Visit note: web shop for adult products, new own-brand device

The customer sells to private users and wants its own six-axis stroker robot: a desk machine that holds a sleeve in its case and moves it on command from a computer. Many of its buyers cannot or do not want to hold a device by hand. It expects to sell 300 a year.

What it has to do:
- Carry a case with sleeve of up to 0.8 kg. The case is 85 mm across, with three bayonet tabs at 120° that reach 88.4 mm. The user locks and frees it by hand.
- Travel each way from the middle: stroke 50 mm, up and down 25 mm, sideways 25 mm, roll 20°, pitch 20°, twist about the case's own axis 120°. Any two of the first five must reach their ends together.
- Full 100 mm strokes, two a second, with the full load.

What it has to fit:
- A desk clamp or monitor arm with a VESA 100 plate (four M4).
- At rest and without the case, a space 220 mm long, 210 mm wide and 320 mm high; at most 1.7 kg.
- The customer's stock adapter, 6 V and 10 A, with a 5.5 x 2.5 mm barrel plug. Text commands over USB-C.

Use and safety:
- Half-hour sessions in rooms up to 30 °C.
- A stop within the user's reach. The motors must be dead whenever the control hangs or restarts.
- It must give way to a steady push of 20 N.

Business:
- The shop repairs returns itself, so any motor must be replaceable with hand tools.
- Parts and labour should stay under 280 euros a unit. The customer will put no more than 2,000 euros into tooling before the first sale.

# The design

**What two strokes a second ask**

A 100 mm stroke at 2 Hz peaks at 50 mm × 12.6/s = 630 mm/s. With the 0.8 kg case and about 0.45 kg of holder and links, turning round at each end takes 1.25 kg × 0.05 m × 12.6² = 10 N, on top of 12 N of weight. The forces are small and the speed is high, so moving mass matters most.

**Keeping the motors off the moving part**

A rail with stacked axes is easy to understand, but every axis carries the motors of the next. Four more servos at 75 g with brackets would add about 0.4 kg, half the payload again. Six linear actuators under a platform keep the motors low, but small screw actuators run at roughly 100 mm/s and I need 630.

I choose six rotary servos in a fixed base, each with an arm and a link to a light ring holder. Six links fix all six freedoms of the holder. They can't turn the case through 240°, so a seventh servo on the holder does the twist.

Stepper motors lose on mass: six of about 280 g come to 1.7 kg, the whole allowance. At 6 V, a 75 g hobby servo of the 45 kg cm class gives 3.1 N m at stall, 1.0 N m rated and 430°/s.

**Long strokes from short cranks**

Two 50 mm cranks on each side point forward and back, and their 175 mm links meet at one main pivot. When both turn the same way, the pivot moves about 2.5 times as far as the crank tips. A stroke of 60 mm each way takes only 52° of crank travel.

- **Speed:** 20 mm off centre the crank turns about 0.58° per mm, so 575 mm/s × 0.58 = 335°/s, against 430.
- **Torque:** with the case balanced over the main pivots, at the stroke's end one link on each side stands nearly upright. It carries 6 N of weight and about 6 N from the turn-round: 12 N × 0.05 m = 0.6 N m, against 1.0 rated. For static holding anywhere in the travel I estimate 0.7 N m, still to be tested.

The ring axis stands 162.5 mm above the shafts. With the holder 30 mm down and pitched 25°, about 6 mm remain between the gear housing and the lid.

**Where the pitch arms go**

Pitch and sway need two more arms. Outside the walls they would meet the cranks or widen the machine, so these two servos face each other at the rear and their arms share a channel, 2 mm apart. Each arm is 75 mm long and kneed, to pass over the rear wall. The links start beside the holder, 71.5 mm from the middle, and end at 18 mm. A straight link's inner side would pass about 35 mm from the middle at the height of the housing's foot, where the housing is 38 mm to each side and swings toward it in pitch. So the links run straight for 114 mm and then bend in.

Full sway with full roll tilts the rod ends by an estimated 26°. Ordinary ones allow about half that, so I buy the high-misalignment kind, good for 30°. Ears on neighbouring main links overlap and keep both from spinning.

**Pivots that don't squeeze plastic**

An M4 screw at 1.2 N m pulls about 1.2 / (0.2 × 0.004) = 1,500 N. Under a 9 mm foot round a 4.4 mm hole that is 31 MPa, and a printed arm would creep until the screw was loose. So each screw clamps its ball and a turned steel cone against a nut inside the print, steel on steel. The cone's shank sits in a reamed seat and passes on only the working load. The hardest case is a stall with the holder at its lowest, where a link stands at 27° to its crank: 3.1 / (0.05 × sin 27°) = 137 N. Ordinary nuts, 3.2 mm high, would leave the crank's cone a 7 mm shank and put about 50 MPa on the plastic, near its limit. So the pivot nuts are thin ones of 2.2 mm, whose threads still bear about 3,000 N, twice the screw's pull, and the shank is 8 mm long. Of that, 7.2 mm bear, with their middle 13.5 mm from the ball's: 137 / (6 × 7.2) + 6 × 137 × 13.5 / (6 × 7.2²) = 39 MPa. At rated torque it is 13. How the printed seats take repeated stalls is still to be tested. Steel bushes do the same job under the screws that hold arms to horns.

**Turning a ring with a case through it**

The servo can't sit on the ring's axis. One gear driving the ring 1:1 would need the ring's own 105.6 mm pitch diameter. Instead a 44-tooth gear drives a 14-tooth pinion, and the 28-tooth wheel on the same piece drives the ring's 88 teeth. That is 1:1 again, inside a housing 76 mm wide, and it uses all of a 270° servo. The first mesh is herringbone, so it makes no net thrust and centres the floating transfer gear.

The ring runs on a greased collar: 8 N × 0.1 × 48 mm = 0.04 N m of friction, against 0.55 rated. Freeing the case by hand takes an estimated 3.2 N m. A steel pin in the ring then meets the end of its groove with 3.2 / 0.051 = 63 N, so the gears don't carry it.

**Seventeen shapes and no tooling money**

Seventeen different plastic pieces at even 1,500 euros a mould would cost 25,500 euros. With 2,000 to spend and 300 units a year, they are filament-printed. PETG rather than PLA, because the pieces sit against warm servos and PLA softens at about 60 °C. Arms and links print flat, so that layers run along them; nut slots, windows and the lead's duct are shaped to print without support. Cones, spacers and bushes are turned from free-cutting steel bar. Servos, horns, rod ends, controller module and fasteners are bought.

**Dead unless told to live**

Six base servos at rated torque take 6 × 1.2 A and the twist servo 0.85 A, 8.1 A together, which the adapter gives. All at stall would take 25 A, which it doesn't. The controller therefore ramps every start and reversal.

A 12 mm button can't switch 10 A. It breaks the coil of a relay whose contact is open at rest. Two more switches lie in the same coil line: one opens on overcurrent without the controller, and the other closes only while the controller holds it. A thermistor beside one servo lets the controller stop a hot machine.

**The lead to the seventh servo**

It lies in an open groove round the holder, passes an inline plug, runs down a duct in the right pitch link and enters the base 38 mm to the side, clear of the arms. Its slack hangs in one loop outside and it is tied just inside the wall. Groove and duct are open along their length, so the lead goes in with its plugs on.

**Building and mending it**

Three servos screw into each of two frames, and the pitch arm goes on before the frame drops into the base. The electronics tray goes in first, the lid last, then the cranks. The holder is built apart with its links and lowered on; six screws join it to the arms. To change a base servo, the base leaves its plate, the links come off, the lid opens and the frame comes out. That is slower than access holes would be, but every screw is within reach of hand tools.

**Against the brief**

- **Case fit:** to be tested; locking force depends on the printed tongues.
- **Payload 0.8 kg:** to be tested; I estimate 0.6 to 0.7 N m against 1.0.
- **Travels:** met: 60, 30 and 30 mm, 22°, 25° and 135° each way, against 50, 25 and 25 mm, 20°, 20° and 120°. Any two of the first five run to their ends together; three or more are shortened.
- **Two strokes a second:** to be tested under load.
- **VESA 100:** met, with four M4 inserts in a 100 mm square. At low positions the crank tips dip 2 to 3 mm below the underside, so the plate may be 120 mm wide at most, which leaves 2.5 mm to the cranks on each side.
- **Space:** met in the middle position, about 200 × 189 × 280 mm with the lead, against 220 × 210 × 320.
- **Mass:** about 1.4 kg, an estimate; to be weighed.
- **Adapter:** met at rated torque: with 0.4 A for controller and relay it gives 8.5 of its 10 A. Not met at full stall: the overcurrent switch then cuts the motors from 10.5 A on, and whether the adapter holds its voltage until then has to be tested.
- **USB-C commands:** the port is there; firmware to be tested.
- **30 °C, half an hour:** to be tested.
- **Stop and dead control:** cutting the motors by button and on restart is met by the relay; a hang rests on the watchdog, to be tested. The button sits on the base's front wall, 163 mm below the ring axis. Whether every buyer reaches it there isn't shown: the customer has to be asked, and may need a second switch on a lead, in series with the button, which the model doesn't have. There are no brakes, so the holder sinks when power goes. How fast it sinks with 0.8 kg is still open; if it can pinch a hand against the lid, it needs springs that carry the weight.
- **Giving way at 20 N:** missed along the stroke, and up and down. The controller gives way only from 9 A on, and a 20 N push along the stroke adds just about 3 A. Downward it puts 20 N / 4 × 0.05 m = 0.25 N m on each of four cranks, about 1.2 A in all; upward it at first even relieves the servos. So before release each of the six links needs a force sensor, from which the controller yields at 20 N in any direction. Whether it can tell a push from the case's weight and turn-round has to be tested, and the sensors add cost and wiring.
- **Motor replacement:** met: a base servo with its frame out, the twist servo with the servo cover and the ring cover off.
- **Cost:** not costed; parts, print hours and assembly, with the force sensors, have to be priced against the 280 euros before release. Printing, hobby servos and bought rod ends serve it; printing also keeps tooling money near zero.

One more weak spot: with the holder fully down and pitched back, a pitch link can lean on the lid's rear corner, with its own weight only. A stop for the link's free swing has still to be worked out. The model doesn't have that stop yet, nor the force sensors in its six links.

design.py (build123d, millimetres) builds the pieces and their assembly, and ends with product, the parts list, where each made piece names the folder of its shop programs. Part 1 of 3:

FILE: design.py
"""A six-servo parallel robot that carries a ring holder with a geared twist axis.

x runs along the ring axis toward the rear, y along the servo shafts (the robot's left is -y), z up.
"""
from functools import cache
from math import acos, atan2, cos, degrees, hypot, pi, radians, sin, sqrt, tan

from build123d import *


# Linkage
SHAFT_Z = 47  # all six base servo shafts
SERVO_PITCH = 30
FRONT_X, REAR_X, PITCH_X = -SERVO_PITCH / 2, SERVO_PITCH / 2, 1.5 * SERVO_PITCH
CRANK_R, ARM_R, LINK_L = 50, 75, 175
PITCH_LINK_L = 173  # between the balls, in the arm's plane
BEAM_L, BEAM_RISE = 55, 15  # from the holder's main pivot to its pitch pivot
BEAM_X, BEAM_Z = BEAM_L * cos(radians(BEAM_RISE)), BEAM_L * sin(radians(BEAM_RISE))
CRANK_BALL_Y, ARM_BALL_Y = 83.5, 18
INNER_BALL_Y, OUTER_BALL_Y, PITCH_BALL_Y = 73, 85.5, 71.5
PITCH_OFFSET = PITCH_BALL_Y - ARM_BALL_Y
PIVOT_HEIGHT = 162.5  # main pivots above the shafts, at neutral
STROKE_AS_DRAWN, PITCH_AS_DRAWN = 4, 0.5
PITCH_LINK_SWING = 7  # the pitch links turn freely about the line through both balls, and their weight leans the knees forward
CRANK_RANGE = [-90, 90]
ARM_RANGE = [-50, 60]  # from the pose as drawn; the servo turns 180 degrees, and case and lid leave this much; the envelope takes 46 down and 45 up
STROKE, SURGE, SWAY, ROLL, NOD, TWIST = 60, 30, 30, 22, 25, 135  # the holder's travel each way; the roll is 30 mm at the main pivots
ENVELOPE = 2  # the shares of their travels that stroke, surge, sway, roll and pitch may use together; see in_envelope
MAIN_SPIN, PITCH_SPIN, SPARE_SPIN = 2, 16, 2  # how far a link spins between its balls at full roll, and how much further with sway

# Fasteners
M3_PILOT, M3_CLEAR, M3_HEAD_ROOM, M3_SINK = 2.5, 3.4, 6.4, 6.9
M4_PILOT, M4_CLEAR, M4_SINK = 3.3, 4.4, 9.2
NUT_FLATS, NUT_H, PIVOT_NUT_H, WASHER_T = 7, 3.2, 2.2, 0.5  # the pivots' nuts are thin, which leaves their cones longer shanks
NUT_FACE, NUT_SLOPE = 0.48, 1.7  # a nut's chamfer: where it starts, as a share of the flats, and its run for a rise of 1
SEAT_D, SEAT_PRESS = 6, 0.05  # reamed seats of the steel cones and bushes in the prints, and by how much their shanks are larger
INSERT_D, INSERT_L = 4, 5
LEAD_IN, LAYER = 0.4, 0.2

# Standard servo: the ears' underside is z = 0, the output points to +z, the long end to -x
SERVO_L, SERVO_W, SERVO_UP, SERVO_DOWN, SERVO_AXIS = 40.4, 20, 10, 26.7, 10.1
SERVO_MID = SERVO_AXIS - SERVO_L / 2
EARS_L, EAR_T, EAR_PITCH, EAR_SPAN, EAR_HOLE = 54.5, 2.5, 49.5, 10, 4.4
EAR_HOLES = [(SERVO_MID + i * EAR_PITCH / 2, j * EAR_SPAN / 2) for i in (1, -1) for j in (1, -1)]
CASE_SCREWS = [(SERVO_MID + i * 17.7, j * 7.5) for i in (1, -1) for j in (1, -1)]
CASE_SCREW_Z = SERVO_UP - 1.6
SERVO_COLLAR_D, COLLAR_TOP, SPLINE_TOP, SPLINE_D, SPLINE_TEETH = 13, 11.6, 15.4, 5.9, 25
LEAD_Z, WIRE_D = 4 - SERVO_DOWN, 1.3
BOOT_ROOM, LEAD_ROOM = (3.2, 7.2), (7.6, 4.6)  # notches for the lead's rubber boot and for its bend: beyond the case, and wide
WINDOW_L, WINDOW_W = SERVO_L + 0.6, SERVO_W + 0.6
HORN_FOOT, HORN_TOP, HORN_REACH = 12.1, 17, 24
HORN_SCREWS = (0, HORN_REACH)
DISC_D, DISC_T, DISC_PCD, DISC_PILOT, DISC_PILOT_H = 20, 2.5, 14, 7.2, 1  # round horn

# Rod ends, M4, of the high-misalignment kind: the ball is round right up to its two necks, and keeps the whole race covered to 31 degrees.
# Within the envelope the eyes tilt 26 degrees at most.
BALL_D, BALL_W, NECK_D, BALL_TILT = 10, 10, 5.4, 30
EYE_D, EYE_W, EYE_TAIL, STUD_L, STUD_PLAIN = 14, 4.4, 8.5, 30, 9
JAM_NUT_H, JAM_FLANGE = 4.6, 9.4

# Pivots: a screw clamps ball and cone against a nut inside the print, steel on steel. The print is caught between cone and nut, clear of the preload.
PIVOT_BORE, CONE_FOOT_R, CONE_NOSE = 4.1, 4.5, 1
SPACER_R, SPACER_L, SPACER_BEVEL = 4, OUTER_BALL_Y - INNER_BALL_Y - BALL_W, 0.4
CRANK_CONE, PITCH_CONE, MAIN_CONE = (4.5, 8), (3.5, 6), (1.5, 13.5)  # how far each stands out of its print, and its shank inside
NUT_SLOT_W, NUT_SLOT_H = NUT_FLATS + 0.2, PIVOT_NUT_H + 0.3  # a push fit as printed

# Cranks and pitch arms: z = 0 is the face toward the servo
ARM_T, ARM_BACK, ARM_SEAT, ARM_BEVEL = 11.5, 12.5, 8.3, 1.2
POCKET_DEPTH = HORN_TOP - ARM_BACK
BUSH_L, BUSH_BORE, BUSH_BORE_BEVEL, BUSH_HEAD_D, BUSH_RIM = ARM_SEAT - POCKET_DEPTH, 3.2, 0.2, 8, 0.4  # from the horn up to each screw's head
BUSH_ROOM, DISH_D = 8.4, 11.6  # the screws' counterbores, and the dish round those of the cranks
BUSH_SINK = ARM_SEAT - BUSH_RIM + (BUSH_ROOM - BUSH_HEAD_D) / 2  # where a counterbore ends in the countersink for the bush's head
CRANK_HUB_R, CRANK_ROOT_R, CRANK_TIP_R, CRANK_BLEND = 14, 11.5, 7, 6
PITCH_HUB_R, KNEE_R, KNEE_ANGLE, PITCH_TIP_R = 13, 10, 34, 6.5

# Links: the upper ball is the origin, the link hangs along -z
LINK_W, LINK_T, LINK_BEVEL, LINK_TIP, LINK_NUT = 16, 7.6, 1, 17.5, 23
LINK_SLOT_W, LINK_SLOT_H = NUT_FLATS + 0.4, NUT_H + 0.5
PITCH_LINK_W, PITCH_LINK_T, PITCH_KNEE, TOE, TOE_BEVEL = 15, 8, 114, 5, 3
DUCT_D, DUCT_X, DUCT_MOUTH, DUCT_SLIT = 4.4, 3.2, 7.2, 1.6  # the lead's way in the right pitch link
DUCT = [(DUCT_MOUTH, -LINK_TIP), (DUCT_MOUTH, -LINK_TIP - 8), (DUCT_X, -44), (DUCT_X, -PITCH_KNEE - 8)]

# Base and lid
BASE_X, BASE_L, BASE_W, CORNER_X, CORNER_Y = REAR_X, 134, 118, 10, 11
FRONT, REAR, SIDE = BASE_X - BASE_L / 2, BASE_X + BASE_L / 2, BASE_W / 2
WALL, FLOOR, SEAM_Z, TOP_Z = 2.4, 3, 59, 78
BEVEL_IN, BEVEL_H, FOOT_IN, FOOT_H = 6, 8, 5, 8
SLOPE_Z, SLOPE_TOP_X, REAR_SEAM_Z = 40, 58.5, 38.5
SLOPE = (REAR - SLOPE_TOP_X) / (TOP_Z - SLOPE_Z)
CHANNEL_HALF, NOTCH_X, NOTCH_HALF, NOTCH_ARC, NOTCH_Z = 13.5, 24, 19.5, 24, 68
SLOT_Z = 14  # foot of the pitch arms' slot in the rear wall
PORT_Y, PORT_Z, USB_Z = 19, 46.5, 12
LEAD_HOLE_Y, LEAD_HOLE_Z, LEAD_HOLE = 38, 30, (11.4, 7)  # well to the side of the pitch arms; the lead's plug passes it
TIE_POST, POST_L, POST_W, POST_R, TIE_Z = (70.5, LEAD_HOLE_Y), 8, 4.4, 0.9, 18
MOUNT_PITCH, MOUNT_INSERT_D, MOUNT_INSERT_L = 100, 5, 8  # VESA 100; slim heat-set inserts, whose knurl stands over this hole
MOUNTS = [(BASE_X + i * MOUNT_PITCH / 2, j * MOUNT_PITCH / 2) for i in (-1, 1) for j in (-1, 1)]
LID_SCREW_Y, LID_SEAT_Z = 37.5, 73
LID_SCREWS = [(x, j * LID_SCREW_Y) for j in (-1, 1) for x in (FRONT_X, PITCH_X)]

# Servo frames
FRAME_IN, FRAME_OUT, FRAME_L, FRAME_TOP = 25, 50, 88, 70
FRAME_SCREWS = [(BASE_X + i * SERVO_PITCH / 2, j * LID_SCREW_Y) for j in (-1, 1) for i in (-1, 1)]

# Tray, controller module and power board
PIN, PIN_W, CONTACT_W = 2.54, 0.64, 0.6  # pitch, square pin, and the sprung contact that grips it
MODULE_X, MODULE_L, MODULE_W, MODULE_T, MODULE_ROW, MODULE_PINS = -48.5, 51.5, 28.4, 1.2, 5 * PIN, 15
MODULE_Z = USB_Z + 1.6  # the module lies chips down, pins up
SOCKET_X, SOCKET_H = -21.5, 8.5
BOARD_Z, BOARD_T = MODULE_Z + MODULE_T + PIN + SOCKET_H, 1.6
BOARD_FRONT, BOARD_REAR, BOARD_W = -45.5, 27, 45
POSTS = [(x, j * 19.2) for x in (-24, BOARD_REAR - 4) for j in (-1, 1)]  # behind button and socket, where a key reaches them
GUARD_X, GUARD_TOP, GUARD_SLOT_Y, GUARD_SLOT_Z = BOARD_REAR + 0.4, 52, 19.5, 40
TRAY_T, TRAY_SCREWS = 2.4, [(-30, 0), (15, 0)]
HEADER_W, HEADER_BASE, HEADER_H, PLUG_T, PLUG_H = 5.8, 3.3, 11.7, 4.8, 12.8  # KK 254 friction-lock connectors
HEADER_X, HEADER_PITCH, HEADER_Y = 0.9, 6.8, 12
HEADERS = [(HEADER_X + k * HEADER_PITCH, side * HEADER_Y) for side in (-1, 1) for k in range(4)]  # left front, rear, pitch, valve; right front, rear, pitch, twist
TERMINAL_X, BUTTON_HEADER = -34.5, (-41, 8.7)
FUSE_X, FUSE_PINS = -25, (3.4, 9.92)  # holder for a mini blade fuse
RELAY_X, RELAY_Y, RELAY_SPAN, RELAY_ROWS = -17.4, 3.8, 4 * PIN, (0, 3.5 * PIN, 5 * PIN)  # the relay's common pin, and its pairs of pins from there
BULK_X, BULK_PITCH = 11, 5  # the bulk capacitor hangs under the board, between the servo plugs

# Holder: the origin lies between the main pivots, on the ring axis
FACE_X, JOINT_X, FLANGE_X, RIM_X, CHEEK_X = -30.5, -22.5, -17, 2.5, 34
FLANGE_R, BORE_R, SLEEVE_R, BAND_R = 62, 47.5, 52, 54
FIELD_EDGES, FIELD_BEVEL = ([(-58, -7), (-28, 9), (10, 30)], [(6, 31), (32, 18.5), (50, 8), (71, -5)]), 5  # below and above the beam: angle, x
BOX_HALF, BOX_Z, BOX_CORNER, BOX_X = 38, -91.5, 4.5, 1
BEAM_HALF, BEAM_IN, BEAM_BEVEL, BEAM_END_Y, BEAM_ROOT = 7.5, 53, 1, 61, 3
BEAM_STATIONS = [(FLANGE_X - 2, 61.5), (-7, 65), (0, 66.2), (10, 68.2), (39, 68.2), (BEAM_X, 62.7)]  # x, outer face
PIVOTS = [(x, ball - BALL_W / 2 - cone[0], z) for x, ball, z, cone in ((0, INNER_BALL_Y, 0, MAIN_CONE), (BEAM_X, PITCH_BALL_Y, BEAM_Z, PITCH_CONE))]
FRONT_SCREWS = [(j * 34, z) for z in (-51, -87) for j in (-1, 1)]
REAR_SCREWS = [(58 * sin(radians(a)), 58 * cos(radians(a))) for a in (-66, -22, 22, 66)]
COVER_THREAD = 6  # the cover screws go two diameters into the print
FRONT_SEAT_X, REAR_SEAT_X = JOINT_X + COVER_THREAD - 10, JOINT_X - COVER_THREAD + 8
CLOCK_PIN, GUIDE_PIN, COVER_PIN_D, COVER_PIN_L = (0, 57.5), (-32, -78), 4, 4  # the dowel centres the cover, one pin clocks it, the other leads it in
PIN_ROOM_CLOSE, PIN_ROOM_FREE, PIN_ROOM_DEPTH = COVER_PIN_D + 0.3, COVER_PIN_D + 0.9, COVER_PIN_L + 0.2  # close only across the clocking pin's slot
CONDUIT_R, CONDUIT_X, CONDUIT_W, CONDUIT_GAP, CONDUIT_END = 55.4, -12.2, 5, 2, -24  # an open groove for the twist lead
WELL_Y, WELL_Z, CONDUIT_BEND, PLUG_WAY = 31, -60, 12, (8.8, 3.6)
HOOD_X, HOOD_HALF = 42, 26
VENT_X, VENT_L, VENT_W, VENT_PITCH, VENTS = 20, 22, 2, 6, 5  # slots in the servo cover's hollow top
HOOD_ROOM = (33.2, BOX_Z + 3.5, -53)  # half width, bottom and top inside the servo cover's rim
HOOD_RIM, HOOD_END_HALF = 5, 22.8  # that room's straight part, and its half width at the closed end
CATCH_Y, CATCH_Z, CATCH_W, CATCH_T, CATCH_L, BARB = 29.2, -77, 9, 1.3, 12, 0.5  # two long arms hold that cover
CATCH_LIP = (BOX_X + CATCH_L - BARB, HOOD_ROOM[0] - (HOOD_ROOM[0] - HOOD_END_HALF) * (CATCH_L - BARB - HOOD_RIM) / (HOOD_X - WALL - BOX_X - HOOD_RIM))  # x, y on its sloping wall
INLINE_L = 22

# Twist gears, 44:14 and 28:88
RING_TEETH, WHEEL_TEETH, COARSE = 88, 28, 1.2
DRIVE_TEETH, PINION_TEETH, FINE = 44, 14, 0.8
HELIX, THINNING, SHIFT = 25, 0.1, 0.25  # the shift thickens the pinion's roots: 28 MPa at the servo's stall, 9 at its rated torque
RING_THINNING = 0.3  # the payload sinks the ring toward the transfer gear by its play; thinner teeth on it, and deep roots on both, keep the mesh free
TOOTH_FORM = {COARSE: (20, 0.9, 1.4), FINE: (25, 0.9, 1.25)}  # pressure angle, addendum, dedendum
DRIVE_Y = SERVO_MID
TRANSFER_Y = DRIVE_Y + FINE * (DRIVE_TEETH + PINION_TEETH) / 2
GEARS_Z = -sqrt((COARSE * (RING_TEETH + WHEEL_TEETH) / 2) ** 2 - TRANSFER_Y**2)
MESH_ANGLE = degrees(atan2(GEARS_Z, TRANSFER_Y))  # from the ring axis to the transfer gear
PAD_X = 7.3  # the twist servo's ears lie here
DRIVE_BACK, DRIVE_W, DRIVE_RECESS = PAD_X + EAR_T - HORN_TOP, 12, 5.7
FLOAT, SIDESTEP = 1.5, 1.6  # the transfer gear may move so far each way; it goes in so far aside, and then slides into the herringbone
POCKET_X = FACE_X + WALL
WHEEL_X, WHEEL_W = POCKET_X + FLOAT, 6
DOWEL_D, DOWEL_SEAT, DOWEL_BORE, DOWEL_L, DOWEL_X = 3, 2.98, 3.1, 25, -26.9  # pressed into the body; it slips through the gear and into the cover
DOWEL_BOSS_R, DOWEL_BOSS_H = 3.5, 4.2

# Ring. Its track and collar, all teeth and the dowel run in petroleum jelly or silicone grease, put on at assembly (friction 0.1).
COLLAR_R, COLLAR_X, RING_BORE_R, RING_PLAY, NOTCHES = 48, -33, 44.5, 0.3, 18
GREASE_R, GREASE_W, GREASE_DEPTH = 49.7, 1, 0.4  # this groove keeps it in the cover's thrust face, the stop pin's in the body's
STOP_R, STOP_L, STOP_DEPTH = 51, 8, 3.2  # a dowel in the ring runs in a groove of the body, which ends with the twist's travel
STOP_PLAY = RING_PLAY + 0.2  # beside that dowel, so that the collar carries the ring
STOP_ANGLE = MESH_ANGLE + 180  # at mid-travel, among the teeth that never come into mesh
LUG_R, LUG_T, LUG_ANGLES = 43, 4, (-8, 15, 35)  # bayonet lug: its start, its end stop, its end
TONGUE_T, TONGUE_END, TONGUE_ROOM, TOOTH_AT, TOOTH_H, TOOTH_RISE = 3, -34, 1.1, -29.5, 2, 1  # the sprung tongue that leads on from each lug
TOOTH_SLOPES = (20, 55)  # the ramp that locks the case, and the back that holds it

LOW = (Align.CENTER, Align.CENTER, Align.MIN)
HIGH = (Align.CENTER, Align.CENTER, Align.MAX)


def polar(r, angle):
    return r * cos(radians(angle)), r * sin(radians(angle))


def across(y):
    """The XZ plane at y, with x and z as its coordinates; its normal is -y."""
    return Plane.XZ.offset(-y)


def tapered(a, ra, b, rb):
    """Two circles and the tangents between them."""
    a, b = Vector(a), Vector(b)
    way, spread = degrees(atan2(b.Y - a.Y, b.X - a.X)), degrees(acos((ra - rb) / (b - a).length))
    with BuildSketch() as outline:
        with BuildLine():
            ThreePointArc(*[a + polar(ra, way + t) for t in (spread, 180, -spread)])
            Line(a + polar(ra, way - spread), b + polar(rb, way - spread))
            ThreePointArc(*[b + polar(rb, way + t) for t in (-spread, 0, spread)])
            Line(b + polar(rb, way + spread), a + polar(ra, way + spread))
        make_face()
    return outline.sketch


def sector(inner, outer, start, end):
    with BuildSketch() as piece:
        with BuildLine():
            CenterArc((0, 0), inner, start, end - start)
            CenterArc((0, 0), outer, start, end - start)
            Line(polar(inner, start), polar(outer, start))
            Line(polar(inner, end), polar(outer, end))
        make_face()
    return piece.sketch


def gear_outline(teeth, module, phase, shift=0.0, thinning=THINNING):
    """Involute teeth with round roots; one tooth points along the angle phase."""
    pitch, (pressure, addendum, dedendum) = module * teeth / 2, TOOTH_FORM[module]
    base, tip, root = pitch * cos(radians(pressure)), pitch + (addendum + shift) * module, pitch - (dedendum - shift) * module
    thickness, foot = module * (pi / 2 + 2 * shift * tan(radians(pressure))) - thinning, max(base, root + 0.3 * module)
    involute = lambda r: tan(acos(base / r)) - acos(base / r)
    half = lambda r: degrees(thickness / (2 * pitch) + involute(pitch) - involute(r))
    edges = []
    for k in range(teeth):
        mid, step = phase + k * 360 / teeth, 360 / teeth
        for side in (-1, 1):
            edges.append(Edge.make_three_point_arc(*[polar(r, mid + side * half(r)) for r in (foot, (foot + tip) / 2, tip)]))
        edges.append(Edge.make_line(polar(tip, mid - half(tip)), polar(tip, mid + half(tip))))
        edges.append(Edge.make_three_point_arc(polar(foot, mid + half(foot)), polar(root, mid + step / 2), polar(foot, mid + step - half(foot))))
    return Face(Wire(edges))


def herringbone(teeth, phase, hand, front, back):
    """Two opposed helical halves along x, which meet at the middle of the drive gear; hand is 1 on the pinion and -1 on its mate."""
    middle = Plane.YZ.offset(DRIVE_BACK - DRIVE_W / 2)
    twist = hand * degrees(tan(radians(HELIX)) / (FINE * teeth / 2))
    section = middle * gear_outline(teeth, FINE, phase, hand * SHIFT)
    return [Solid.extrude_linear_with_rotation(section, middle.origin, (length, 0, 0), twist * length) for length in (-front, back)]


def spline_outline(play=0.0):
    """The 25-tooth servo spline."""
    return [polar(SPLINE_D / 2 + play - 0.25 * (k % 2), 180 * k / SPLINE_TEETH) for k in range(2 * SPLINE_TEETH)]


def pilot_hole(d, depth=None):
    """A hole for a thread-forming screw, with its lead-in, at the current locations."""
    CounterSinkHole(d / 2, d / 2 + LEAD_IN, depth, counter_sink_angle=90)


def cone_seat(seat, cone, slot=0, depth=None):
    """The seat of a pivot cone's shank and, behind it, the pocket of its nut, which slides in along the seat's x through a slot."""
    with BuildPart() as pocket:
        with BuildSketch():
            RegularPolygon(NUT_SLOT_W / 2, 6, major_radius=False)
            if slot:
                Rectangle(slot, NUT_SLOT_W, align=(Align.MIN, Align.CENTER))
        extrude(amount=-NUT_SLOT_H)
        if not slot:  # an open pocket is printed mouth down; its roof slopes with the nut's chamfer
            Cone(NUT_FACE * NUT_FLATS + NUT_SLOPE * NUT_SLOT_H, NUT_FACE * NUT_FLATS, NUT_SLOT_H, align=HIGH, mode=Mode.INTERSECT)
    add(seat * Pos(0, 0, -cone[1]) * pocket.part, mode=Mode.SUBTRACT)
    with Locations(seat):
        CounterSinkHole(SEAT_D / 2, SEAT_D / 2 + LEAD_IN, cone[1], counter_sink_angle=90)
        Hole(M4_CLEAR / 2, depth)


def bridge_steps(span, hole):
    """Two thin steps that let the printer bridge a roof with a hole in it, at the current locations."""
    Box(span, hole + 0.1, LAYER, align=HIGH, mode=Mode.SUBTRACT)
    Box(hole + 0.1, hole + 0.1, 2 * LAYER, align=HIGH, mode=Mode.SUBTRACT)


def bridged_seat(bore, hole, depth, bevel=0.0):
    """A counterbore that is printed mouth down."""
    CounterBoreHole(hole / 2, bore / 2, depth)
    if bevel:
        Cone(bore / 2 - 0.1, bore / 2 + bevel, bevel + 0.1, align=HIGH, mode=Mode.SUBTRACT)
    with Locations((0, 0, -depth)):
        bridge_steps(sqrt(bore**2 - hole**2), hole)


# ---------------------------------------------------------------- base


@cache
def case_block(inset):
    """Base and lid as one bevelled block; with an inset, the room inside them."""
    floor, top = (FLOOR, TOP_Z - inset) if inset else (0, TOP_Z)
    corners = [(FRONT + CORNER_X, -SIDE), (REAR - CORNER_X, -SIDE), (REAR, CORNER_Y - SIDE), (REAR, SIDE - CORNER_Y), (REAR - CORNER_X, SIDE), (FRONT + CORNER_X, SIDE), (FRONT, SIDE - CORNER_Y), (FRONT, CORNER_Y - SIDE)]
    knee = REAR_SEAM_Z if inset else SLOPE_Z
    with BuildPart() as block:
        for z, step in ((floor, inset), (TOP_Z - BEVEL_H - inset / 2, inset), (top, BEVEL_IN + inset / 2)):
            with BuildSketch(Plane.XY.offset(z)):
                Polygon(*corners, align=None)
                if step:
                    offset(amount=-step, kind=Kind.INTERSECTION)
        loft(ruled=True)
        foot = FOOT_IN * (1 - floor / FOOT_H) + inset
        with BuildSketch(Plane.XZ):
            Polygon((FRONT + foot, floor), (REAR - foot, floor), (REAR - inset, FOOT_H), (REAR - inset, knee), (REAR - inset - SLOPE * (top - knee), top), (FRONT + inset, top), (FRONT + inset, FOOT_H), align=None)
        extrude(amount=BASE_W, both=True, mode=Mode.INTERSECT)
    return block.part


@cache
def below_seam():
    """What belongs to the base: the seam runs level, then down under the lid's sloping rear."""
    with BuildPart() as region:
        with BuildSketch(Plane.XZ):
            Polygon((FRONT - 1, -1), (REAR + 1, -1), (REAR + 1, REAR_SEAM_Z), (REAR - WALL, REAR_SEAM_Z), (REAR - WALL - SLOPE * (SEAM_Z - REAR_SEAM_Z), SEAM_Z), (FRONT - 1, SEAM_Z), align=None)
        extrude(amount=BASE_W, both=True)
    return region.part


def make_base():
    shell, room, lower = case_block(0), case_block(WALL), below_seam()
    window_foot = SHAFT_Z + SERVO_MID - WINDOW_L / 2 - 0.4
    with BuildPart() as base:
        add(shell)
        add(room, mode=Mode.SUBTRACT)
        add(lower, mode=Mode.INTERSECT)
        # mounting bosses for knurled M4 inserts, VESA 100
        with BuildSketch(Plane.XY.offset(FLOOR)):
            with Locations(*MOUNTS):
                RectangleRounded(11.2, 13.8, 2)
        extrude(amount=MOUNT_INSERT_L + 3 - FLOOR)
        with Locations(*[Location((x, y, 0), (180, 0, 0)) for x, y in MOUNTS]):
            pilot_hole(MOUNT_INSERT_D, MOUNT_INSERT_L + 1)
            Hole(M4_CLEAR / 2, MOUNT_INSERT_L + 3)
        with BuildSketch(Plane.XY.offset(FLOOR)):  # the twist lead is tied to this post
            with Locations(TIE_POST):
                RectangleRounded(POST_L, POST_W, POST_R)
        extrude(amount=TIE_Z + 4 - FLOOR)
        # ribs that guide the frames and the tray
        with BuildSketch(Plane.YZ.offset(BASE_X)):
            with Locations(*[(j * (FRAME_IN + BOARD_W / 2) / 2, FLOOR) for j in (-1, 1)]):
                Trapezoid(1.8, 1.6, 72, align=(Align.CENTER, Align.MIN))
        extrude(amount=FRAME_L / 2, both=True)
        with Locations(*[Location((x, y, 0), (180, 0, 0)) for x, y in FRAME_SCREWS]):
            CounterSinkHole(M4_CLEAR / 2, M4_SINK / 2, FLOOR, counter_sink_angle=90)
        with Locations(*[Location((x, y, 0), (180, 0, 0)) for x, y in TRAY_SCREWS]):
            CounterSinkHole(M3_CLEAR / 2, M3_SINK / 2, FLOOR, counter_sink_angle=90)
        # windows for the main servos, and vents behind the pitch servos
        for y in (-SIDE, SIDE):
            with BuildSketch(across(y)):
                with Locations((FRONT_X, window_foot), (REAR_X, window_foot)):
                    Rectangle(WINDOW_W + 1, SEAM_Z, align=(Align.CENTER, Align.MIN))
                with Locations((PITCH_X - 9.7, 37.5), (PITCH_X + 9.7, 37.5)):
                    SlotOverall(32, 2.2, rotation=90)
                with Locations((PITCH_X, SEAM_Z)):
                    Rectangle(14, 4)
                for z, turn in ((17, 0), (54, 180)):
                    with Locations(*[Location((PITCH_X + i * 5.2, z), turn) for i in (-1, 1)]):
                        Trapezoid(6, 2, 42, align=(Align.CENTER, Align.MIN))
            extrude(amount=WALL + 0.1, both=True, mode=Mode.SUBTRACT)
        # button, power socket and USB-C port
        with BuildSketch(Plane.YZ.offset(FRONT)):
            with Locations((PORT_Y, PORT_Z)):
                Circle(12.4 / 2)
            with Locations((-PORT_Y, PORT_Z)):
                Circle(8.4 / 2)
            with Locations((0, USB_Z)):
                SlotOverall(13, 7.4)
        extrude(amount=WALL + 1, mode=Mode.SUBTRACT)
        with BuildSketch(Plane.YZ.offset(REAR)):  # slot for the pitch arms
            with Locations((0, SLOT_Z)):
                RectangleRounded(2 * CHANNEL_HALF, SEAM_Z, 2, align=(Align.CENTER, Align.MIN))
        extrude(amount=-WALL - 2, mode=Mode.SUBTRACT)
        for x, flare in ((REAR + 0.2, 1.6), (REAR - 0.6, 0), (REAR - WALL + 0.6, 0), (REAR - WALL - 0.2, 1.6)):  # hole for the twist lead, flared so that no edge cuts it
            with BuildSketch(Plane.YZ.offset(x)):
                with Locations((LEAD_HOLE_Y, LEAD_HOLE_Z)):
                    RectangleRounded(LEAD_HOLE[0] + flare, LEAD_HOLE[1] + flare, 2.5 + flare / 2)
        loft(ruled=True, mode=Mode.SUBTRACT)
    return base.part


def make_lid():
    shell, room, lower = case_block(0), case_block(WALL), below_seam()
    with BuildPart() as lid:
        with BuildSketch(Plane.XY.offset(FRAME_TOP)):  # bosses that stand on the frames
            with Locations(*LID_SCREWS):
                Circle(5.5)
        extrude(amount=TOP_Z - FRAME_TOP)
        with Locations((NOTCH_X - 2, 0, NOTCH_Z)):
            Box(REAR - NOTCH_X, 2 * NOTCH_HALF + 3, TOP_Z - NOTCH_Z, align=(Align.MIN, Align.CENTER, Align.MIN))
        add(room, mode=Mode.INTERSECT)
        add(shell - room)
        add(lower, mode=Mode.SUBTRACT)
        # a lip behind the front wall that locates it in the base
        with BuildSketch(Plane.XZ):
            lip = FRONT + WALL + 0.3
            Polygon((lip + 0.6, SEAM_Z - 2.4), (lip + 1.8, SEAM_Z - 2.4), (lip + 1.8, SEAM_Z + 2), (lip - 0.6, SEAM_Z + 5), (lip - 0.6, SEAM_Z), (lip, SEAM_Z), (lip, SEAM_Z - 1.6), align=None)
        extrude(amount=SIDE - CORNER_Y - 2, both=True)
        # the channel for the pitch arms, with its sloping mouth
        for z, front, half in ((TOP_Z - BEVEL_H - 1, NOTCH_X + 4, CHANNEL_HALF), (TOP_Z, NOTCH_X, NOTCH_HALF)):
            with BuildSketch(Plane.XY.offset(z)):
                Polygon((front, -half), (REAR + 1, -half), (REAR + 1, half), (front, half), align=None)
        loft(ruled=True, mode=Mode.SUBTRACT)
        with Locations((NOTCH_X + 4, 0, 0)):
            Box(BASE_L, 2 * CHANNEL_HALF, TOP_Z, align=(Align.MIN, Align.CENTER, Align.MIN), mode=Mode.SUBTRACT)
        with Locations(Location((PITCH_X, 0, SHAFT_Z), (90, 0, 0))):
            Cylinder(NOTCH_ARC, 2 * NOTCH_HALF + 4, mode=Mode.SUBTRACT)
        with Locations((GUARD_X - 0.4, 0, GUARD_TOP - 2)):  # this wall laps the tray's, and shuts the leads off from the pitch arms
            Box(WALL, 2 * NOTCH_HALF + 2, NOTCH_Z - GUARD_TOP + 3, align=(Align.MAX, Align.CENTER, Align.MIN))
        with Locations(*[(x, y, TOP_Z) for x, y in LID_SCREWS]):
            bridged_seat(M3_HEAD_ROOM + 0.4, M3_CLEAR, TOP_Z - LID_SEAT_Z, LEAD_IN)
    return lid.part


def servo_seat(x, side, outward):
    """A base servo's place: upright, with the output at the top."""
    y, way = (FRAME_OUT, side) if outward else (FRAME_IN, -side)
    return Location(Plane((x, side * y, SHAFT_Z), x_dir=(0, 0, 1), z_dir=(0, way, 0)))


def make_right_frame():
    depth = FRAME_OUT - FRAME_IN
    with BuildPart() as frame:
        with BuildSketch(across(FRAME_OUT)):
            with Locations((BASE_X, FLOOR)):
                Rectangle(FRAME_L, FRAME_TOP - FLOOR, align=(Align.CENTER, Align.MIN))
            chamfer(vertices(), 1)
        extrude(amount=depth)
        for seat in (servo_seat(FRONT_X, 1, True), servo_seat(REAR_X, 1, True), servo_seat(PITCH_X, 1, False)):
            with BuildSketch(Plane(seat)):
                with Locations((SERVO_MID, 0)):
                    Rectangle(WINDOW_L, WINDOW_W)
                    RectangleRounded(26, WINDOW_W + 3, 1)  # air passes the servo's sides
                with Locations((SERVO_AXIS, 0)):
                    for (beyond, wide), corner in ((BOOT_ROOM, 2), (LEAD_ROOM, 1)):
                        RectangleRounded(2 * beyond, wide, corner)
            extrude(amount=-depth, mode=Mode.SUBTRACT)
            with BuildSketch(Plane(seat)):
                with Locations((SERVO_MID, 0)):
                    Rectangle(WINDOW_L + 2 * LEAD_IN, WINDOW_W + 2 * LEAD_IN)
            extrude(amount=-1, taper=45, mode=Mode.SUBTRACT)
            with Locations(seat * Pos(SERVO_AXIS, 0, LEAD_Z + 3)):
                Box(FRAME_TOP, 5.4, 8, align=(Align.MIN, Align.CENTER, Align.MAX), mode=Mode.SUBTRACT)  # the lead rises here
            with Locations(*[seat * Pos(x, y) for x, y in EAR_HOLES]):
                pilot_hole(M3_PILOT, 9)
        with Locations(*[(x, y, FRAME_TOP) for x, y in LID_SCREWS if y > 0]):
            pilot_hole(INSERT_D, INSERT_L + 1)
        with Locations(*[Location((x, y, FLOOR), (180, 0, 0)) for x, y in FRAME_SCREWS if y > 0]):
            pilot_hole(M4_PILOT, 11)
    return frame.part


def make_left_frame():
    right = make_right_frame()
    with BuildPart() as frame:
        add(mirror(right, Plane.XZ, mode=Mode.PRIVATE))
    return frame.part


def make_tray():
    with BuildPart() as tray:
        with BuildSketch(Plane.XY.offset(FLOOR)):
            with Locations(((BOARD_FRONT + GUARD_X) / 2, 0)):
                Rectangle(GUARD_X - BOARD_FRONT, BOARD_W)
            fillet(vertices().group_by(Axis.X)[0], 4)
        extrude(amount=TRAY_T)
        with BuildSketch(Plane.YZ.offset(GUARD_X)):  # a wall keeps the leads out of the pitch arms' way
            with Locations((0, FLOOR)):
                Rectangle(BOARD_W, GUARD_TOP - FLOOR, align=(Align.CENTER, Align.MIN))
            fillet(vertices().group_by(Axis.Y)[-1].sort_by(Axis.X)[0], 3)
            with Locations((BOARD_W / 2, GUARD_TOP)):  # the twist lead is laid into this corner
                RectangleRounded(2 * (BOARD_W / 2 - GUARD_SLOT_Y + 3), 2 * (GUARD_TOP - GUARD_SLOT_Z + 1.5), 2, mode=Mode.SUBTRACT)
        extrude(amount=WALL)
        with BuildSketch(Plane.XY.offset(FLOOR)):
            with Locations(*POSTS):
                Circle(3.2)
            with Locations(*POSTS[2:]):
                Rectangle(GUARD_X - POSTS[2][0], 4, align=(Align.MIN, Align.CENTER))  # webs brace the wall
        extrude(amount=BOARD_Z - FLOOR)
        with Locations(*[(x, y, FLOOR) for x, y in TRAY_SCREWS]):
            Cylinder(3.8, 7, align=LOW)
        with Locations(*[(x, j * (MODULE_ROW - 0.5), FLOOR) for x in (BOARD_FRONT + 2.5, MODULE_X + MODULE_L - 2) for j in (-1, 1)]):
            Box(3.6, 3.6, MODULE_Z - FLOOR, align=LOW)  # rests under the module's corners
        with Locations(*[(x, y, BOARD_Z) for x, y in POSTS]):
            pilot_hole(M3_PILOT, 8)
        with Locations(*[Location((x, y, FLOOR), (180, 0, 0)) for x, y in TRAY_SCREWS]):
            pilot_hole(M3_PILOT)
    return tray.part


# ---------------------------------------------------------------- arms and links


def horn_outline(play=0.0):
    with BuildSketch() as outline:
        Circle(6 + play)
        add(tapered((0, 0), 4.5 + play, (HORN_REACH, 0), 3.5 + play))
    return outline.sketch


def horn_seat():
    """The pocket that keys an arm to its lever horn, and the seats of the two screws' bushes."""
    extrude(horn_outline(0.15), amount=POCKET_DEPTH, dir=(0, 0, 1), mode=Mode.SUBTRACT)
    extrude(horn_outline(0.15 + LEAD_IN), amount=LEAD_IN, dir=(0, 0, 1), mode=Mode.SUBTRACT)
    with Locations(*[(x, 0, BUSH_SINK) for x in HORN_SCREWS]):
        CounterSinkHole(SEAT_D / 2, BUSH_ROOM / 2, BUSH_SINK, counter_sink_angle=90)


CRANK_SEAT = Location((CRANK_R, 0, ARM_T), (0, 0, 180))  # the foot of a crank's cone; its nut slides in from the horn's pocket


def make_crank():
    with BuildPart() as crank:
        with BuildSketch():
            Circle(CRANK_HUB_R)
            add(tapered((0, 0), CRANK_ROOT_R, (CRANK_R, 0), CRANK_TIP_R))
            fillet([v for v in vertices() if 0 < v.X < CRANK_HUB_R], CRANK_BLEND)
        extrude(amount=ARM_T)
        chamfer(edges().group_by(Axis.Z)[-1] + edges().group_by(Axis.Z)[0], ARM_BEVEL)
        horn_seat()
        with Locations(*[(x, 0, ARM_T) for x in HORN_SCREWS]):
            Cone(BUSH_ROOM / 2, DISH_D / 2, ARM_BEVEL, align=HIGH, mode=Mode.SUBTRACT)
        cone_seat(CRANK_SEAT, CRANK_CONE, CRANK_R - HORN_REACH)
        with Locations(Location((CRANK_R, 0, ARM_T - CRANK_CONE[1] - NUT_SLOT_H), (0, 0, 90))):
            bridge_steps(NUT_SLOT_W, M4_CLEAR)
        with Locations(Location((CRANK_R, 0, 0), (180, 0, 0))):
            pilot_hole(M4_CLEAR, 1)
    return crank.part


ARM_TIP = (*polar(ARM_R, KNEE_ANGLE), FRAME_IN - ARM_BACK - ARM_BALL_Y + BALL_W / 2 + PITCH_CONE[0])  # the foot of the left pitch arm's cone


def make_left_pitch_arm():
    """It rises to a knee over the horn's lever, then runs level over the base's rear wall."""
    tip, thinned = ARM_TIP[:2], ARM_TIP[2]
    with BuildPart() as arm:
        with BuildSketch():
            add(tapered((0, 0), PITCH_HUB_R, (HORN_REACH, 0), KNEE_R - 0.1))
            add(tapered((HORN_REACH, 0), KNEE_R, tip, PITCH_TIP_R))
        extrude(amount=ARM_T)
        chamfer(edges().group_by(Axis.Z)[-1], 0.8)
        with BuildSketch(Plane((0, 0, 0), x_dir=(*polar(1, KNEE_ANGLE), 0), z_dir=(*polar(1, KNEE_ANGLE - 90), 0))):
            Polygon((30, 0), (ARM_R + 10, 0), (ARM_R + 10, thinned), (ARM_R - 22, thinned), align=None)
        extrude(amount=ARM_R, both=True, mode=Mode.SUBTRACT)  # thinner toward the tip, where the link's foot folds over it
        chamfer([e for e in faces().filter_by(Axis.Z).filter_by_position(Axis.Z, thinned - 0.1, thinned + 0.1).edges() if e.length > 2 * KNEE_R or e.geom_type == GeomType.CIRCLE], ARM_BEVEL)
        horn_seat()
        cone_seat(Location(ARM_TIP, (180, 0, 0)), PITCH_CONE)  # its nut's pocket opens toward the other arm
    return arm.part


def make_right_pitch_arm():
    left = make_left_pitch_arm()
    with BuildPart() as arm:
        add(mirror(left, Plane.XZ, mode=Mode.PRIVATE))
    return arm.part


def shank_flank(foot):
    """(r, z) of the end of a shank that is pressed into a print, with its lead-in."""
    r = (SEAT_D + SEAT_PRESS) / 2
    return [(r - 0.2, foot), (r, foot + LEAD_IN)]


def bush_flank():
    """(r, z) of an arm bush from its foot, z = 0, to its head."""
    foot, (r, z) = shank_flank(0)
    rim = BUSH_L - BUSH_RIM
    return [foot, (r, z), (r, rim - BUSH_HEAD_D / 2 + r), (BUSH_HEAD_D / 2, rim), (BUSH_HEAD_D / 2, BUSH_L)]


def make_arm_bush():
    """It stands on the horn and takes a screw's whole preload. Its sunk head holds the arm down: 6 MPa when the servo stalls."""
    with BuildPart() as bush:
        with BuildSketch(Plane.XZ):
            Polygon((BUSH_BORE / 2, 0), *bush_flank(), (BUSH_BORE / 2 + BUSH_BORE_BEVEL, BUSH_L), (BUSH_BORE / 2, BUSH_L - BUSH_BORE_BEVEL), align=None)
        revolve(axis=Axis.Z)
    return bush.part


def cone_flank(length, shank):
    """(r, z) of a pivot cone from the end of its shank to its nose; the foot is z = 0."""
    end, (r, z) = shank_flank(-shank)
    return [end, (r, z), (r, 0), (CONE_FOOT_R, 0), (CONE_FOOT_R, length - CONE_NOSE), (CONE_FOOT_R - CONE_NOSE, length)]


def pivot_cone(length, shank):
    """It holds a ball off its arm or beam. Its shank is pressed into the print and ends on the screw's nut"""
    with BuildPart() as cone:
        with BuildSketch(Plane.XZ):
            Polygon((PIVOT_BORE / 2, -shank), *cone_flank(length, shank), (PIVOT_BORE / 2, length), align=None)
        revolve(axis=Axis.Z)
    return cone.part


def make_pivot_cone():
    return pivot_cone(*CRANK_CONE)


def make_pitch_pivot_cone():
    return pivot_cone(*PITCH_CONE)


def make_main_pivot_cone():
    return pivot_cone(*MAIN_CONE)


def make_pivot_spacer():
    """It parts the two balls of a main pivot."""
    with BuildPart() as spacer:
        Cylinder(SPACER_R, SPACER_L, align=LOW)
        chamfer(edges().filter_by(GeomType.CIRCLE), SPACER_BEVEL)
        Hole(PIVOT_BORE / 2)
    return spacer.part


def rod_end_seats(lower_y):
    """Where a link's two rod ends sit; each stud points into the link. The lower one of a pitch link is offset."""
    return [Location(), Location((0, lower_y, -(PITCH_LINK_L if lower_y else LINK_L)), (0, 180, 0))]


def stud_holes(lower_y, thick):
    """A hole for each stud, and a cross slot that traps its nut; in the link's flat faces the slot's mouths are bevelled."""
    for seat in rod_end_seats(lower_y):
        with Locations(seat * Location((0, 0, -LINK_TIP))):
            pilot_hole(M4_CLEAR, STUD_L - LINK_TIP + 3)
        with Locations(seat * Location((0, 0, -LINK_NUT))):
            Box(LINK_SLOT_W, 12, LINK_SLOT_H, align=HIGH, mode=Mode.SUBTRACT)
    for seat in rod_end_seats(lower_y)[: 1 if lower_y else 2]:
        for side in (-1, 1):
            with BuildSketch(Plane(seat * Location((0, side * thick / 2, -LINK_NUT - LINK_SLOT_H / 2), (90 * side, 0, 0)))) as mouth:
                Rectangle(LINK_SLOT_W + 2 * LEAD_IN, LINK_SLOT_H + 2 * LEAD_IN)
            extrude(mouth.sketch, amount=2 * LEAD_IN, taper=45, mode=Mode.SUBTRACT)


def make_main_link():
    half, foot = LINK_W / 2, LINK_TIP - LINK_L
    with BuildPart() as link:
        with BuildSketch(Plane.XZ):  # the ear at the top overlaps its neighbour's, and stops both from spinning
            Polygon((half - 3, -LINK_TIP), (-half, -LINK_TIP), (-half - 7, -LINK_TIP - 17), (-half, -LINK_TIP - 20.5), (-half, foot + 5), (3.5 - half, foot), (half - 3.5, foot), (half, foot + 5), (half, -LINK_TIP - 3.5), align=None)
        extrude(amount=LINK_T / 2, both=True)
        chamfer(edges().group_by(Axis.Y)[0] + edges().group_by(Axis.Y)[-1], LINK_BEVEL)
        stud_holes(0, LINK_T)
    return link.part


def pitch_link(side):
    """Straight beside the holder, then bent in to its pitch arm, so that it clears the twist housing."""
    half, thick, foot = PITCH_LINK_W / 2, PITCH_LINK_T / 2, LINK_TIP - PITCH_LINK_L
    bend = [(thick, -LINK_TIP), (thick, -PITCH_KNEE), (6 - PITCH_OFFSET, foot), (-TOE - PITCH_OFFSET, foot), (-TOE - PITCH_OFFSET, foot + 10), (-2.8 - PITCH_OFFSET, foot + 12.5), (4 - PITCH_OFFSET, foot + 12.5), (7 - PITCH_OFFSET, foot + 11.5), (-thick - 3.5, 2 - PITCH_KNEE), (-thick, 8.5 - PITCH_KNEE), (-thick, -LINK_TIP)]
    rear = [(half, -42), (half + 3.5, -LINK_TIP - 6), (half - 2, -LINK_TIP - 5)] if side > 0 else [(half, -LINK_TIP - 4)]
    with BuildPart() as link:
        with BuildSketch(Plane.YZ):
            Polygon(*[(side * y, z) for y, z in bend[::-side]], align=None)
        extrude(amount=PITCH_LINK_W, both=True)
        with BuildSketch(Plane.XZ):
            Polygon((3 - half, -LINK_TIP), (-half, -LINK_TIP - 4), (-half, foot + 3), (2.5 - half, foot), (half - 2.5, foot), (half, foot + 3), *rear, (half - 3, -LINK_TIP), align=None)
        extrude(amount=2 * PITCH_OFFSET, both=True, mode=Mode.INTERSECT)
        chamfer([e for e in edges() if e.length > 40], 0.7)
        with BuildSketch(Plane.XY.offset(foot)):  # the toe's corners clear the arm, however the link has swung
            with Locations(*[(i * half, -side * (PITCH_OFFSET + TOE)) for i in (-1, 1)]):
                RegularPolygon(TOE_BEVEL, 4)
        extrude(amount=15, mode=Mode.SUBTRACT)
        stud_holes(-side * PITCH_OFFSET, PITCH_LINK_T)
        if side > 0:  # the twist lead runs inside, from a mouth at the top to the knee
            for x, z in DUCT:
                with BuildSketch(Plane.XY.offset(z)):
                    with Locations((x, 0)):
                        RegularPolygon(DUCT_D / 2, 8, major_radius=False, rotation=22.5)  # its roof prints without support
            loft(ruled=True, mode=Mode.SUBTRACT)
            with BuildSketch(Plane.XZ):  # the flat lead slips in edgewise from behind, plugs and all, and then turns crosswise
                Polygon(*DUCT, (PITCH_LINK_W, DUCT[-1][1]), (PITCH_LINK_W, DUCT[0][1]), align=None)
            extrude(amount=DUCT_SLIT / 2, both=True, mode=Mode.SUBTRACT)
    return link.part


def make_left_pitch_link():
    return pitch_link(-1)


def make_right_pitch_link():
    return pitch_link(1)


# ---------------------------------------------------------------- holder


def along_x(x, spots, way=1):
    """Places at x for (y, z) spots, with their z axis along way * x."""
    return [Location(Plane((x, y, z), x_dir=(0, 1, 0), z_dir=(way, 0, 0))) for y, z in spots]


TWIST_SEAT = Location(Plane((PAD_X + EAR_T, DRIVE_Y, GEARS_Z), x_dir=(0, -1, 0), z_dir=(-1, 0, 0)))
TWIST_EARS = [(DRIVE_Y - x, GEARS_Z + y) for x, y in EAR_HOLES]


def box_outline(half, bottom, top, corner, shoulder=0):
    """The gear housing seen along the ring axis, with bevelled corners."""
    right = [(half - corner, bottom), (half, bottom + corner), *([(half, top - shoulder), (half - shoulder, top)] if shoulder else [(half, top)])]
    return right + [(-y, z) for y, z in right[::-1]]

def beam_section(x, face):
    z = max(x, 0) * tan(radians(BEAM_RISE))
    with BuildSketch(Plane.YZ.offset(x)) as section:
        with BuildLine():
            top = [(face - 3, BEAM_HALF), (BEAM_IN + BEAM_BEVEL, BEAM_HALF), (BEAM_IN, BEAM_HALF - BEAM_BEVEL)]
            Polyline(*[(y, z + h) for y, h in top], *[(y, z - h) for y, h in top[::-1]])
            ThreePointArc((face - 3, z - BEAM_HALF), (face, z), (face - 3, z + BEAM_HALF))
        make_face()
    return section.sketch


def side_beam():
    """The right beam, with the web that ties it to the cheek and the seats of its two pivots."""
    rise, web = CHEEK_X * tan(radians(BEAM_RISE)), BEAM_IN + BEAM_BEVEL
    sections = [beam_section(x, face) for x, face in BEAM_STATIONS]
    with BuildPart() as root:  # a bevelled rib in the corner between cheek and beam
        for x, size in ((0.5, 0.2), (BEAM_ROOT + 1, BEAM_ROOT), (CHEEK_X - 1.5, BEAM_ROOT)):
            z = BEAM_HALF + x * tan(radians(BEAM_RISE))
            with BuildSketch(Plane.YZ.offset(x)):
                Polygon((BORE_R, z - 1), (web + size, z - 1), (web + size, z), (SLEEVE_R - 1, z + size), (BORE_R, z + size), align=None)
        loft(ruled=True)
    with BuildPart() as beam:
        loft(sections, ruled=True)
        with BuildSketch(across(web)):
            Polygon((FLANGE_X - 2, -BEAM_HALF), (0, -BEAM_HALF), (CHEEK_X, rise - BEAM_HALF), (CHEEK_X, rise + BEAM_HALF), (0, BEAM_HALF), (FLANGE_X - 2, BEAM_HALF), align=None)
        extrude(amount=web - BORE_R + 1)
        add(root.part)
        with Locations(Location((BEAM_X, BEAM_IN, BEAM_Z), (-90, 0, 0))):
            Cone(BEAM_HALF + 0.2 - BEAM_BEVEL, BEAM_HALF + 0.2, BEAM_BEVEL, align=LOW)
        with Locations(Location((BEAM_X, BEAM_END_Y, BEAM_Z), (-90, 0, 0))):
            Cylinder(BEAM_HALF + 0.2, BEAM_END_Y - web, align=HIGH)
            Cone(BEAM_HALF + 0.2, CONE_FOOT_R + 1, PIVOTS[1][1] - BEAM_END_Y, align=LOW)
        for x, y, z in PIVOTS:  # flat seats for the pivot cones
            with Locations(Location((x, y, z), (-90, 0, 0))):
                Cylinder(CONE_FOOT_R + 0.3, 5, align=HIGH)
                Cylinder(EYE_D / 2 + 1, 5, align=LOW, mode=Mode.SUBTRACT)
    return beam.part


def pivot_seat(pivot, side):
    """The foot of a holder's pivot cone, with z outward and x downward."""
    x, y, z = pivot
    return Location(Plane((x, side * y, z), x_dir=(0, 0, -1), z_dir=(0, side, 0)))


def conduit_line():
    """The centre of the bend in the twist lead's groove, in y and z, and its angle about the ring axis; the groove runs up from the well, through this bend, and on round the sleeve wall."""
    hub = Vector(WELL_Y + CONDUIT_BEND, -sqrt((CONDUIT_R + CONDUIT_BEND) ** 2 - (WELL_Y + CONDUIT_BEND) ** 2))
    return hub, degrees(atan2(hub.Y, hub.X))


def make_holder_body():
    beam, (bend_hub, bend_end) = side_beam(), conduit_line()
    servo_top = PAD_X + EAR_T - SERVO_UP
    with BuildPart() as panels:  # sunk fields on both cheeks, bevelled along the rim
        for edge in FIELD_EDGES:
            for angle, x in edge:
                with BuildSketch(Plane.XY.rotated((angle, 0, 0))):
                    Polygon((FLANGE_X + 2, BAND_R - 4), (x - FIELD_BEVEL, BAND_R - 4), (x + FIELD_BEVEL, BAND_R + 4), (FLANGE_X + 2, BAND_R + 4), align=None)
            loft()
        mirror(about=Plane.XZ)
        with BuildSketch():
            Polygon((JOINT_X, 0), (CHEEK_X, 0), (CHEEK_X, SLEEVE_R - 0.5), (RIM_X + 0.5, SLEEVE_R - 0.5), (RIM_X, SLEEVE_R), (JOINT_X, SLEEVE_R), align=None)
        revolve(axis=Axis.X, mode=Mode.SUBTRACT)
    with BuildPart() as body:
        with BuildSketch():
            Polygon((JOINT_X, BORE_R - 1), (CHEEK_X + 1, BORE_R - 1), (CHEEK_X + 1, BAND_R), (-4, BAND_R), (-6, SLEEVE_R), (FLANGE_X + 1, SLEEVE_R), (FLANGE_X, SLEEVE_R + 1), (FLANGE_X, FLANGE_R - 1.5), (FLANGE_X - 1.5, FLANGE_R), (JOINT_X, FLANGE_R), align=None)
        revolve(axis=Axis.X)
        with BuildSketch(Plane.XZ):  # the wall rises to a cheek on each side
            with BuildLine():
                ThreePointArc((RIM_X, BAND_R + 0.5), (19.5, 36), (CHEEK_X, 17.5))
                Polyline((CHEEK_X, 17.5), (CHEEK_X, 1), (RIM_X, -41), (RIM_X, -FLANGE_R), (BEAM_X, -FLANGE_R), (BEAM_X, FLANGE_R), (RIM_X, FLANGE_R), (RIM_X, BAND_R + 0.5))
            make_face()
        extrude(amount=FLANGE_R, both=True, mode=Mode.SUBTRACT)
        add(panels.part, mode=Mode.SUBTRACT)
        add(beam)
        add(mirror(beam, Plane.XZ, mode=Mode.PRIVATE))
        # gear housing, with a sunk field on each side
        with BuildSketch(Plane.YZ.offset(JOINT_X)):
            Polygon(*box_outline(BOX_HALF, BOX_Z, -48, BOX_CORNER), align=None)
            Polygon((-BOX_HALF, -48), (BOX_HALF, -48), (BOX_HALF - 3, -36), (3 - BOX_HALF, -36), align=None)
        extrude(amount=BOX_X - JOINT_X)
        for side in (-1, 1):
            for depth in (0, 3.5):
                with BuildSketch(across(side * (BOX_HALF - depth))):
                    with Locations((-12.2, -69.5)):
                        Rectangle(14 - 1.6 * depth, 28 - 2 * depth)
            loft(ruled=True, mode=Mode.SUBTRACT)
        with BuildSketch(Plane.YZ.offset(JOINT_X)):  # the drive gear's case bulges into the left one
            with Locations((DRIVE_Y - 14, GEARS_Z)):
                Circle(13)
        extrude(amount=BOX_X - JOINT_X)
        with BuildSketch(Plane.YZ.offset(FLANGE_X - 1)):  # conduit for the twist lead
            add(sector(SLEEVE_R - 1, CONDUIT_R + 2.8, -52, CONDUIT_END))
        extrude(amount=CONDUIT_X + CONDUIT_W - FLANGE_X + 1)
        with BuildSketch(across(SLEEVE_R + 7)):  # eye for a cable tie, on the right beam
            Polygon((-7, BEAM_HALF - 1), (-0.5, BEAM_HALF - 1), (-0.5, BEAM_HALF + 7), (-3, BEAM_HALF + 7), (-7, BEAM_HALF + 2), align=None)
        extrude(amount=9)
        with Locations(*along_x(0, [(SLEEVE_R + 4, BEAM_HALF + 3.4)])):
            Hole(1.4, 7)
        # pads for the servo's ears, and lips that locate its cover
        with Locations(*along_x(BOX_X, [(j * 24.6, GEARS_Z) for j in (-1, 1)])):
            Box(8, SERVO_W + 1, PAD_X - BOX_X, align=LOW)
        half, bottom, top = HOOD_ROOM
        for y, z, way, length in ((0, bottom, -1, 24), (-26, top, 1, 5), (26, top, 1, 5)):
            with BuildSketch(across(y)):
                Polygon(*[(BOX_X + x, z + way * h) for x, h in [(0, -2), (3.6, -2), (3.6, -0.8), (2.8, -0.15), (0, -0.15)][::way]], align=None)
            extrude(amount=length / 2, both=True)
        # the cover's catches bend by 0.8% only; their 45 degree backs let a hand pull it off
        (lip_x, lip_y), face = CATCH_LIP, CATCH_Y + CATCH_T
        for side in (-1, 1):
            with BuildSketch(Plane.XY.offset(CATCH_Z)):
                barb = [(lip_x + 3, CATCH_Y + 0.8), (lip_x + BARB + 0.05, lip_y + BARB), (lip_x + 0.05 - (lip_y - face), face)]
                Polygon(*[(x, side * y) for x, y in [(BOX_X, CATCH_Y), (lip_x + 3, CATCH_Y), *barb, (BOX_X + 1, face), (BOX_X, face + 1)][::side]], align=None)
            extrude(amount=CATCH_W / 2, both=True)
        # bore, with a lead-in for the sleeve case
        with Locations(*along_x(JOINT_X, [(0, 0)], -1)):
            CounterSinkHole(BORE_R, BORE_R + LEAD_IN, CHEEK_X - JOINT_X + 1, counter_sink_angle=90)
        # pockets for gears, horn, servo and dowel
        for y, r, aside, end in ((TRANSFER_Y, COARSE * WHEEL_TEETH / 2 + 1.9, SIDESTEP, WHEEL_X + WHEEL_W + FLOAT), (TRANSFER_Y, FINE * PINION_TEETH / 2 + 1.8, SIDESTEP, DRIVE_BACK + FLOAT), (DRIVE_Y, FINE * DRIVE_TEETH / 2 + 1.6, 0, DRIVE_BACK + FLOAT), (DRIVE_Y, DISC_D / 2 + 1.5, 0, DRIVE_BACK + DISC_T + 1.3)):
            with BuildSketch(Plane.YZ.offset(JOINT_X)):
                with Locations((y + aside / 2, GEARS_Z)):
                    SlotOverall(2 * r + aside, 2 * r) if aside else Circle(r)
            extrude(amount=end - JOINT_X, mode=Mode.SUBTRACT)
        with Locations(TWIST_SEAT * Pos(SERVO_MID, 0, 0)):
            Box(WINDOW_L, WINDOW_W, SERVO_UP + 0.7, align=LOW, mode=Mode.SUBTRACT)
        with Locations(*along_x(servo_top - 0.2, [(DRIVE_Y, GEARS_Z)])):  # the servo's collar sits in this pilot, which sets the gears' centre distance
            Cylinder(SERVO_COLLAR_D / 2 + 1.8, 1, align=HIGH)
            CounterSinkHole(SERVO_COLLAR_D / 2 + 0.05, SERVO_COLLAR_D / 2 + 0.35, 5, counter_sink_angle=90)
        with Locations(*along_x(DRIVE_BACK + FLOAT, [(TRANSFER_Y, GEARS_Z)], -1)):
            pilot_hole(DOWEL_SEAT, DOWEL_X + DOWEL_L - DRIVE_BACK - FLOAT)
        with Locations(*along_x(JOINT_X, [GUIDE_PIN], -1)):
            pilot_hole(PIN_ROOM_FREE, PIN_ROOM_DEPTH)
        # the clocking pin's slot points at the dowel, and so takes up what the two prints shrink differently
        to_dowel = degrees(atan2(GEARS_Z - CLOCK_PIN[1], TRANSFER_Y - CLOCK_PIN[0]))
        for wider, depth, taper in ((0, PIN_ROOM_DEPTH, 0), (2 * LEAD_IN, LEAD_IN, 45)):
            with BuildSketch(Plane.YZ.offset(JOINT_X)):
                with Locations(CLOCK_PIN):
                    SlotOverall(PIN_ROOM_FREE + wider, PIN_ROOM_CLOSE + wider, rotation=to_dowel)
            extrude(amount=depth, taper=taper, mode=Mode.SUBTRACT)
        with BuildSketch(Plane.YZ.offset(JOINT_X)):  # the stop pin's groove: its ends take the torque that frees or locks the case, past the gears
            with BuildLine(mode=Mode.PRIVATE):
                travel = CenterArc((0, 0), STOP_R, STOP_ANGLE - TWIST, 2 * TWIST)
            SlotArc(travel, DOWEL_D + 2 * STOP_PLAY)
        extrude(amount=STOP_DEPTH, mode=Mode.SUBTRACT)
        # The twist lead is laid in from behind: down a well under the servo cover, and along an open groove.
        # Its plug goes straight up through the beam
        with BuildSketch(Plane.YZ.offset(CONDUIT_X - CONDUIT_W / 2)):
            with Locations((WELL_Y, WELL_Z)):
                RectangleRounded(3.8, 8, 1)
                Rectangle(CONDUIT_GAP, bend_hub.Y - WELL_Z, align=(Align.CENTER, Align.MIN))
            add(Pos(bend_hub) * sector(CONDUIT_BEND - CONDUIT_GAP / 2, CONDUIT_BEND + CONDUIT_GAP / 2, bend_end + 180, 180))
            add(sector(CONDUIT_R - CONDUIT_GAP / 2, CONDUIT_R + CONDUIT_GAP / 2, bend_end, CONDUIT_END + 1))
        extrude(amount=BOX_X - CONDUIT_X + CONDUIT_W / 2, mode=Mode.SUBTRACT)
        for angle in (-42, -29):  # nibs keep it there
            with Locations(*along_x(CONDUIT_X + CONDUIT_W, [polar(CONDUIT_R + CONDUIT_GAP / 2 + 0.3, angle)])):
                Cone(0.2, 1.2, 2, align=HIGH)
        with BuildSketch():
            with Locations((CONDUIT_X, CONDUIT_R)):
                RectangleRounded(*PLUG_WAY, 0.6)
        extrude(amount=BEAM_HALF + 3, both=True, mode=Mode.SUBTRACT)
        # screw holes
        with Locations(*along_x(PAD_X, TWIST_EARS)):
            pilot_hole(M3_PILOT, 8.5)
        with Locations(*along_x(JOINT_X, FRONT_SCREWS, -1)):
            pilot_hole(M3_PILOT, COVER_THREAD + 1)
        with Locations(*along_x(FLANGE_X + 2, REAR_SCREWS)):
            CounterBoreHole(M3_CLEAR / 2, M3_HEAD_ROOM / 2, FLANGE_X + 2 - REAR_SEAT_X, 10)
        with BuildSketch(Plane.YZ.offset(REAR_SEAT_X)):
            with Locations(*[Location((y, z), degrees(atan2(z, y))) for y, z in REAR_SCREWS]):
                Rectangle(6, M3_HEAD_ROOM, align=(Align.MIN, Align.CENTER))
        extrude(amount=FLANGE_X - REAR_SEAT_X, mode=Mode.SUBTRACT)
        for side in (-1, 1):  # the pivots' nuts slide in from below
            for pivot, cone in zip(PIVOTS, (MAIN_CONE, PITCH_CONE)):
                cone_seat(pivot_seat(pivot, side), cone, 2 * BEAM_HALF, 22)
            with Locations(Location((BEAM_X, side * BEAM_IN, BEAM_Z), (90 * side, 0, 0))):
                pilot_hole(M4_CLEAR, 1)
    return body.part
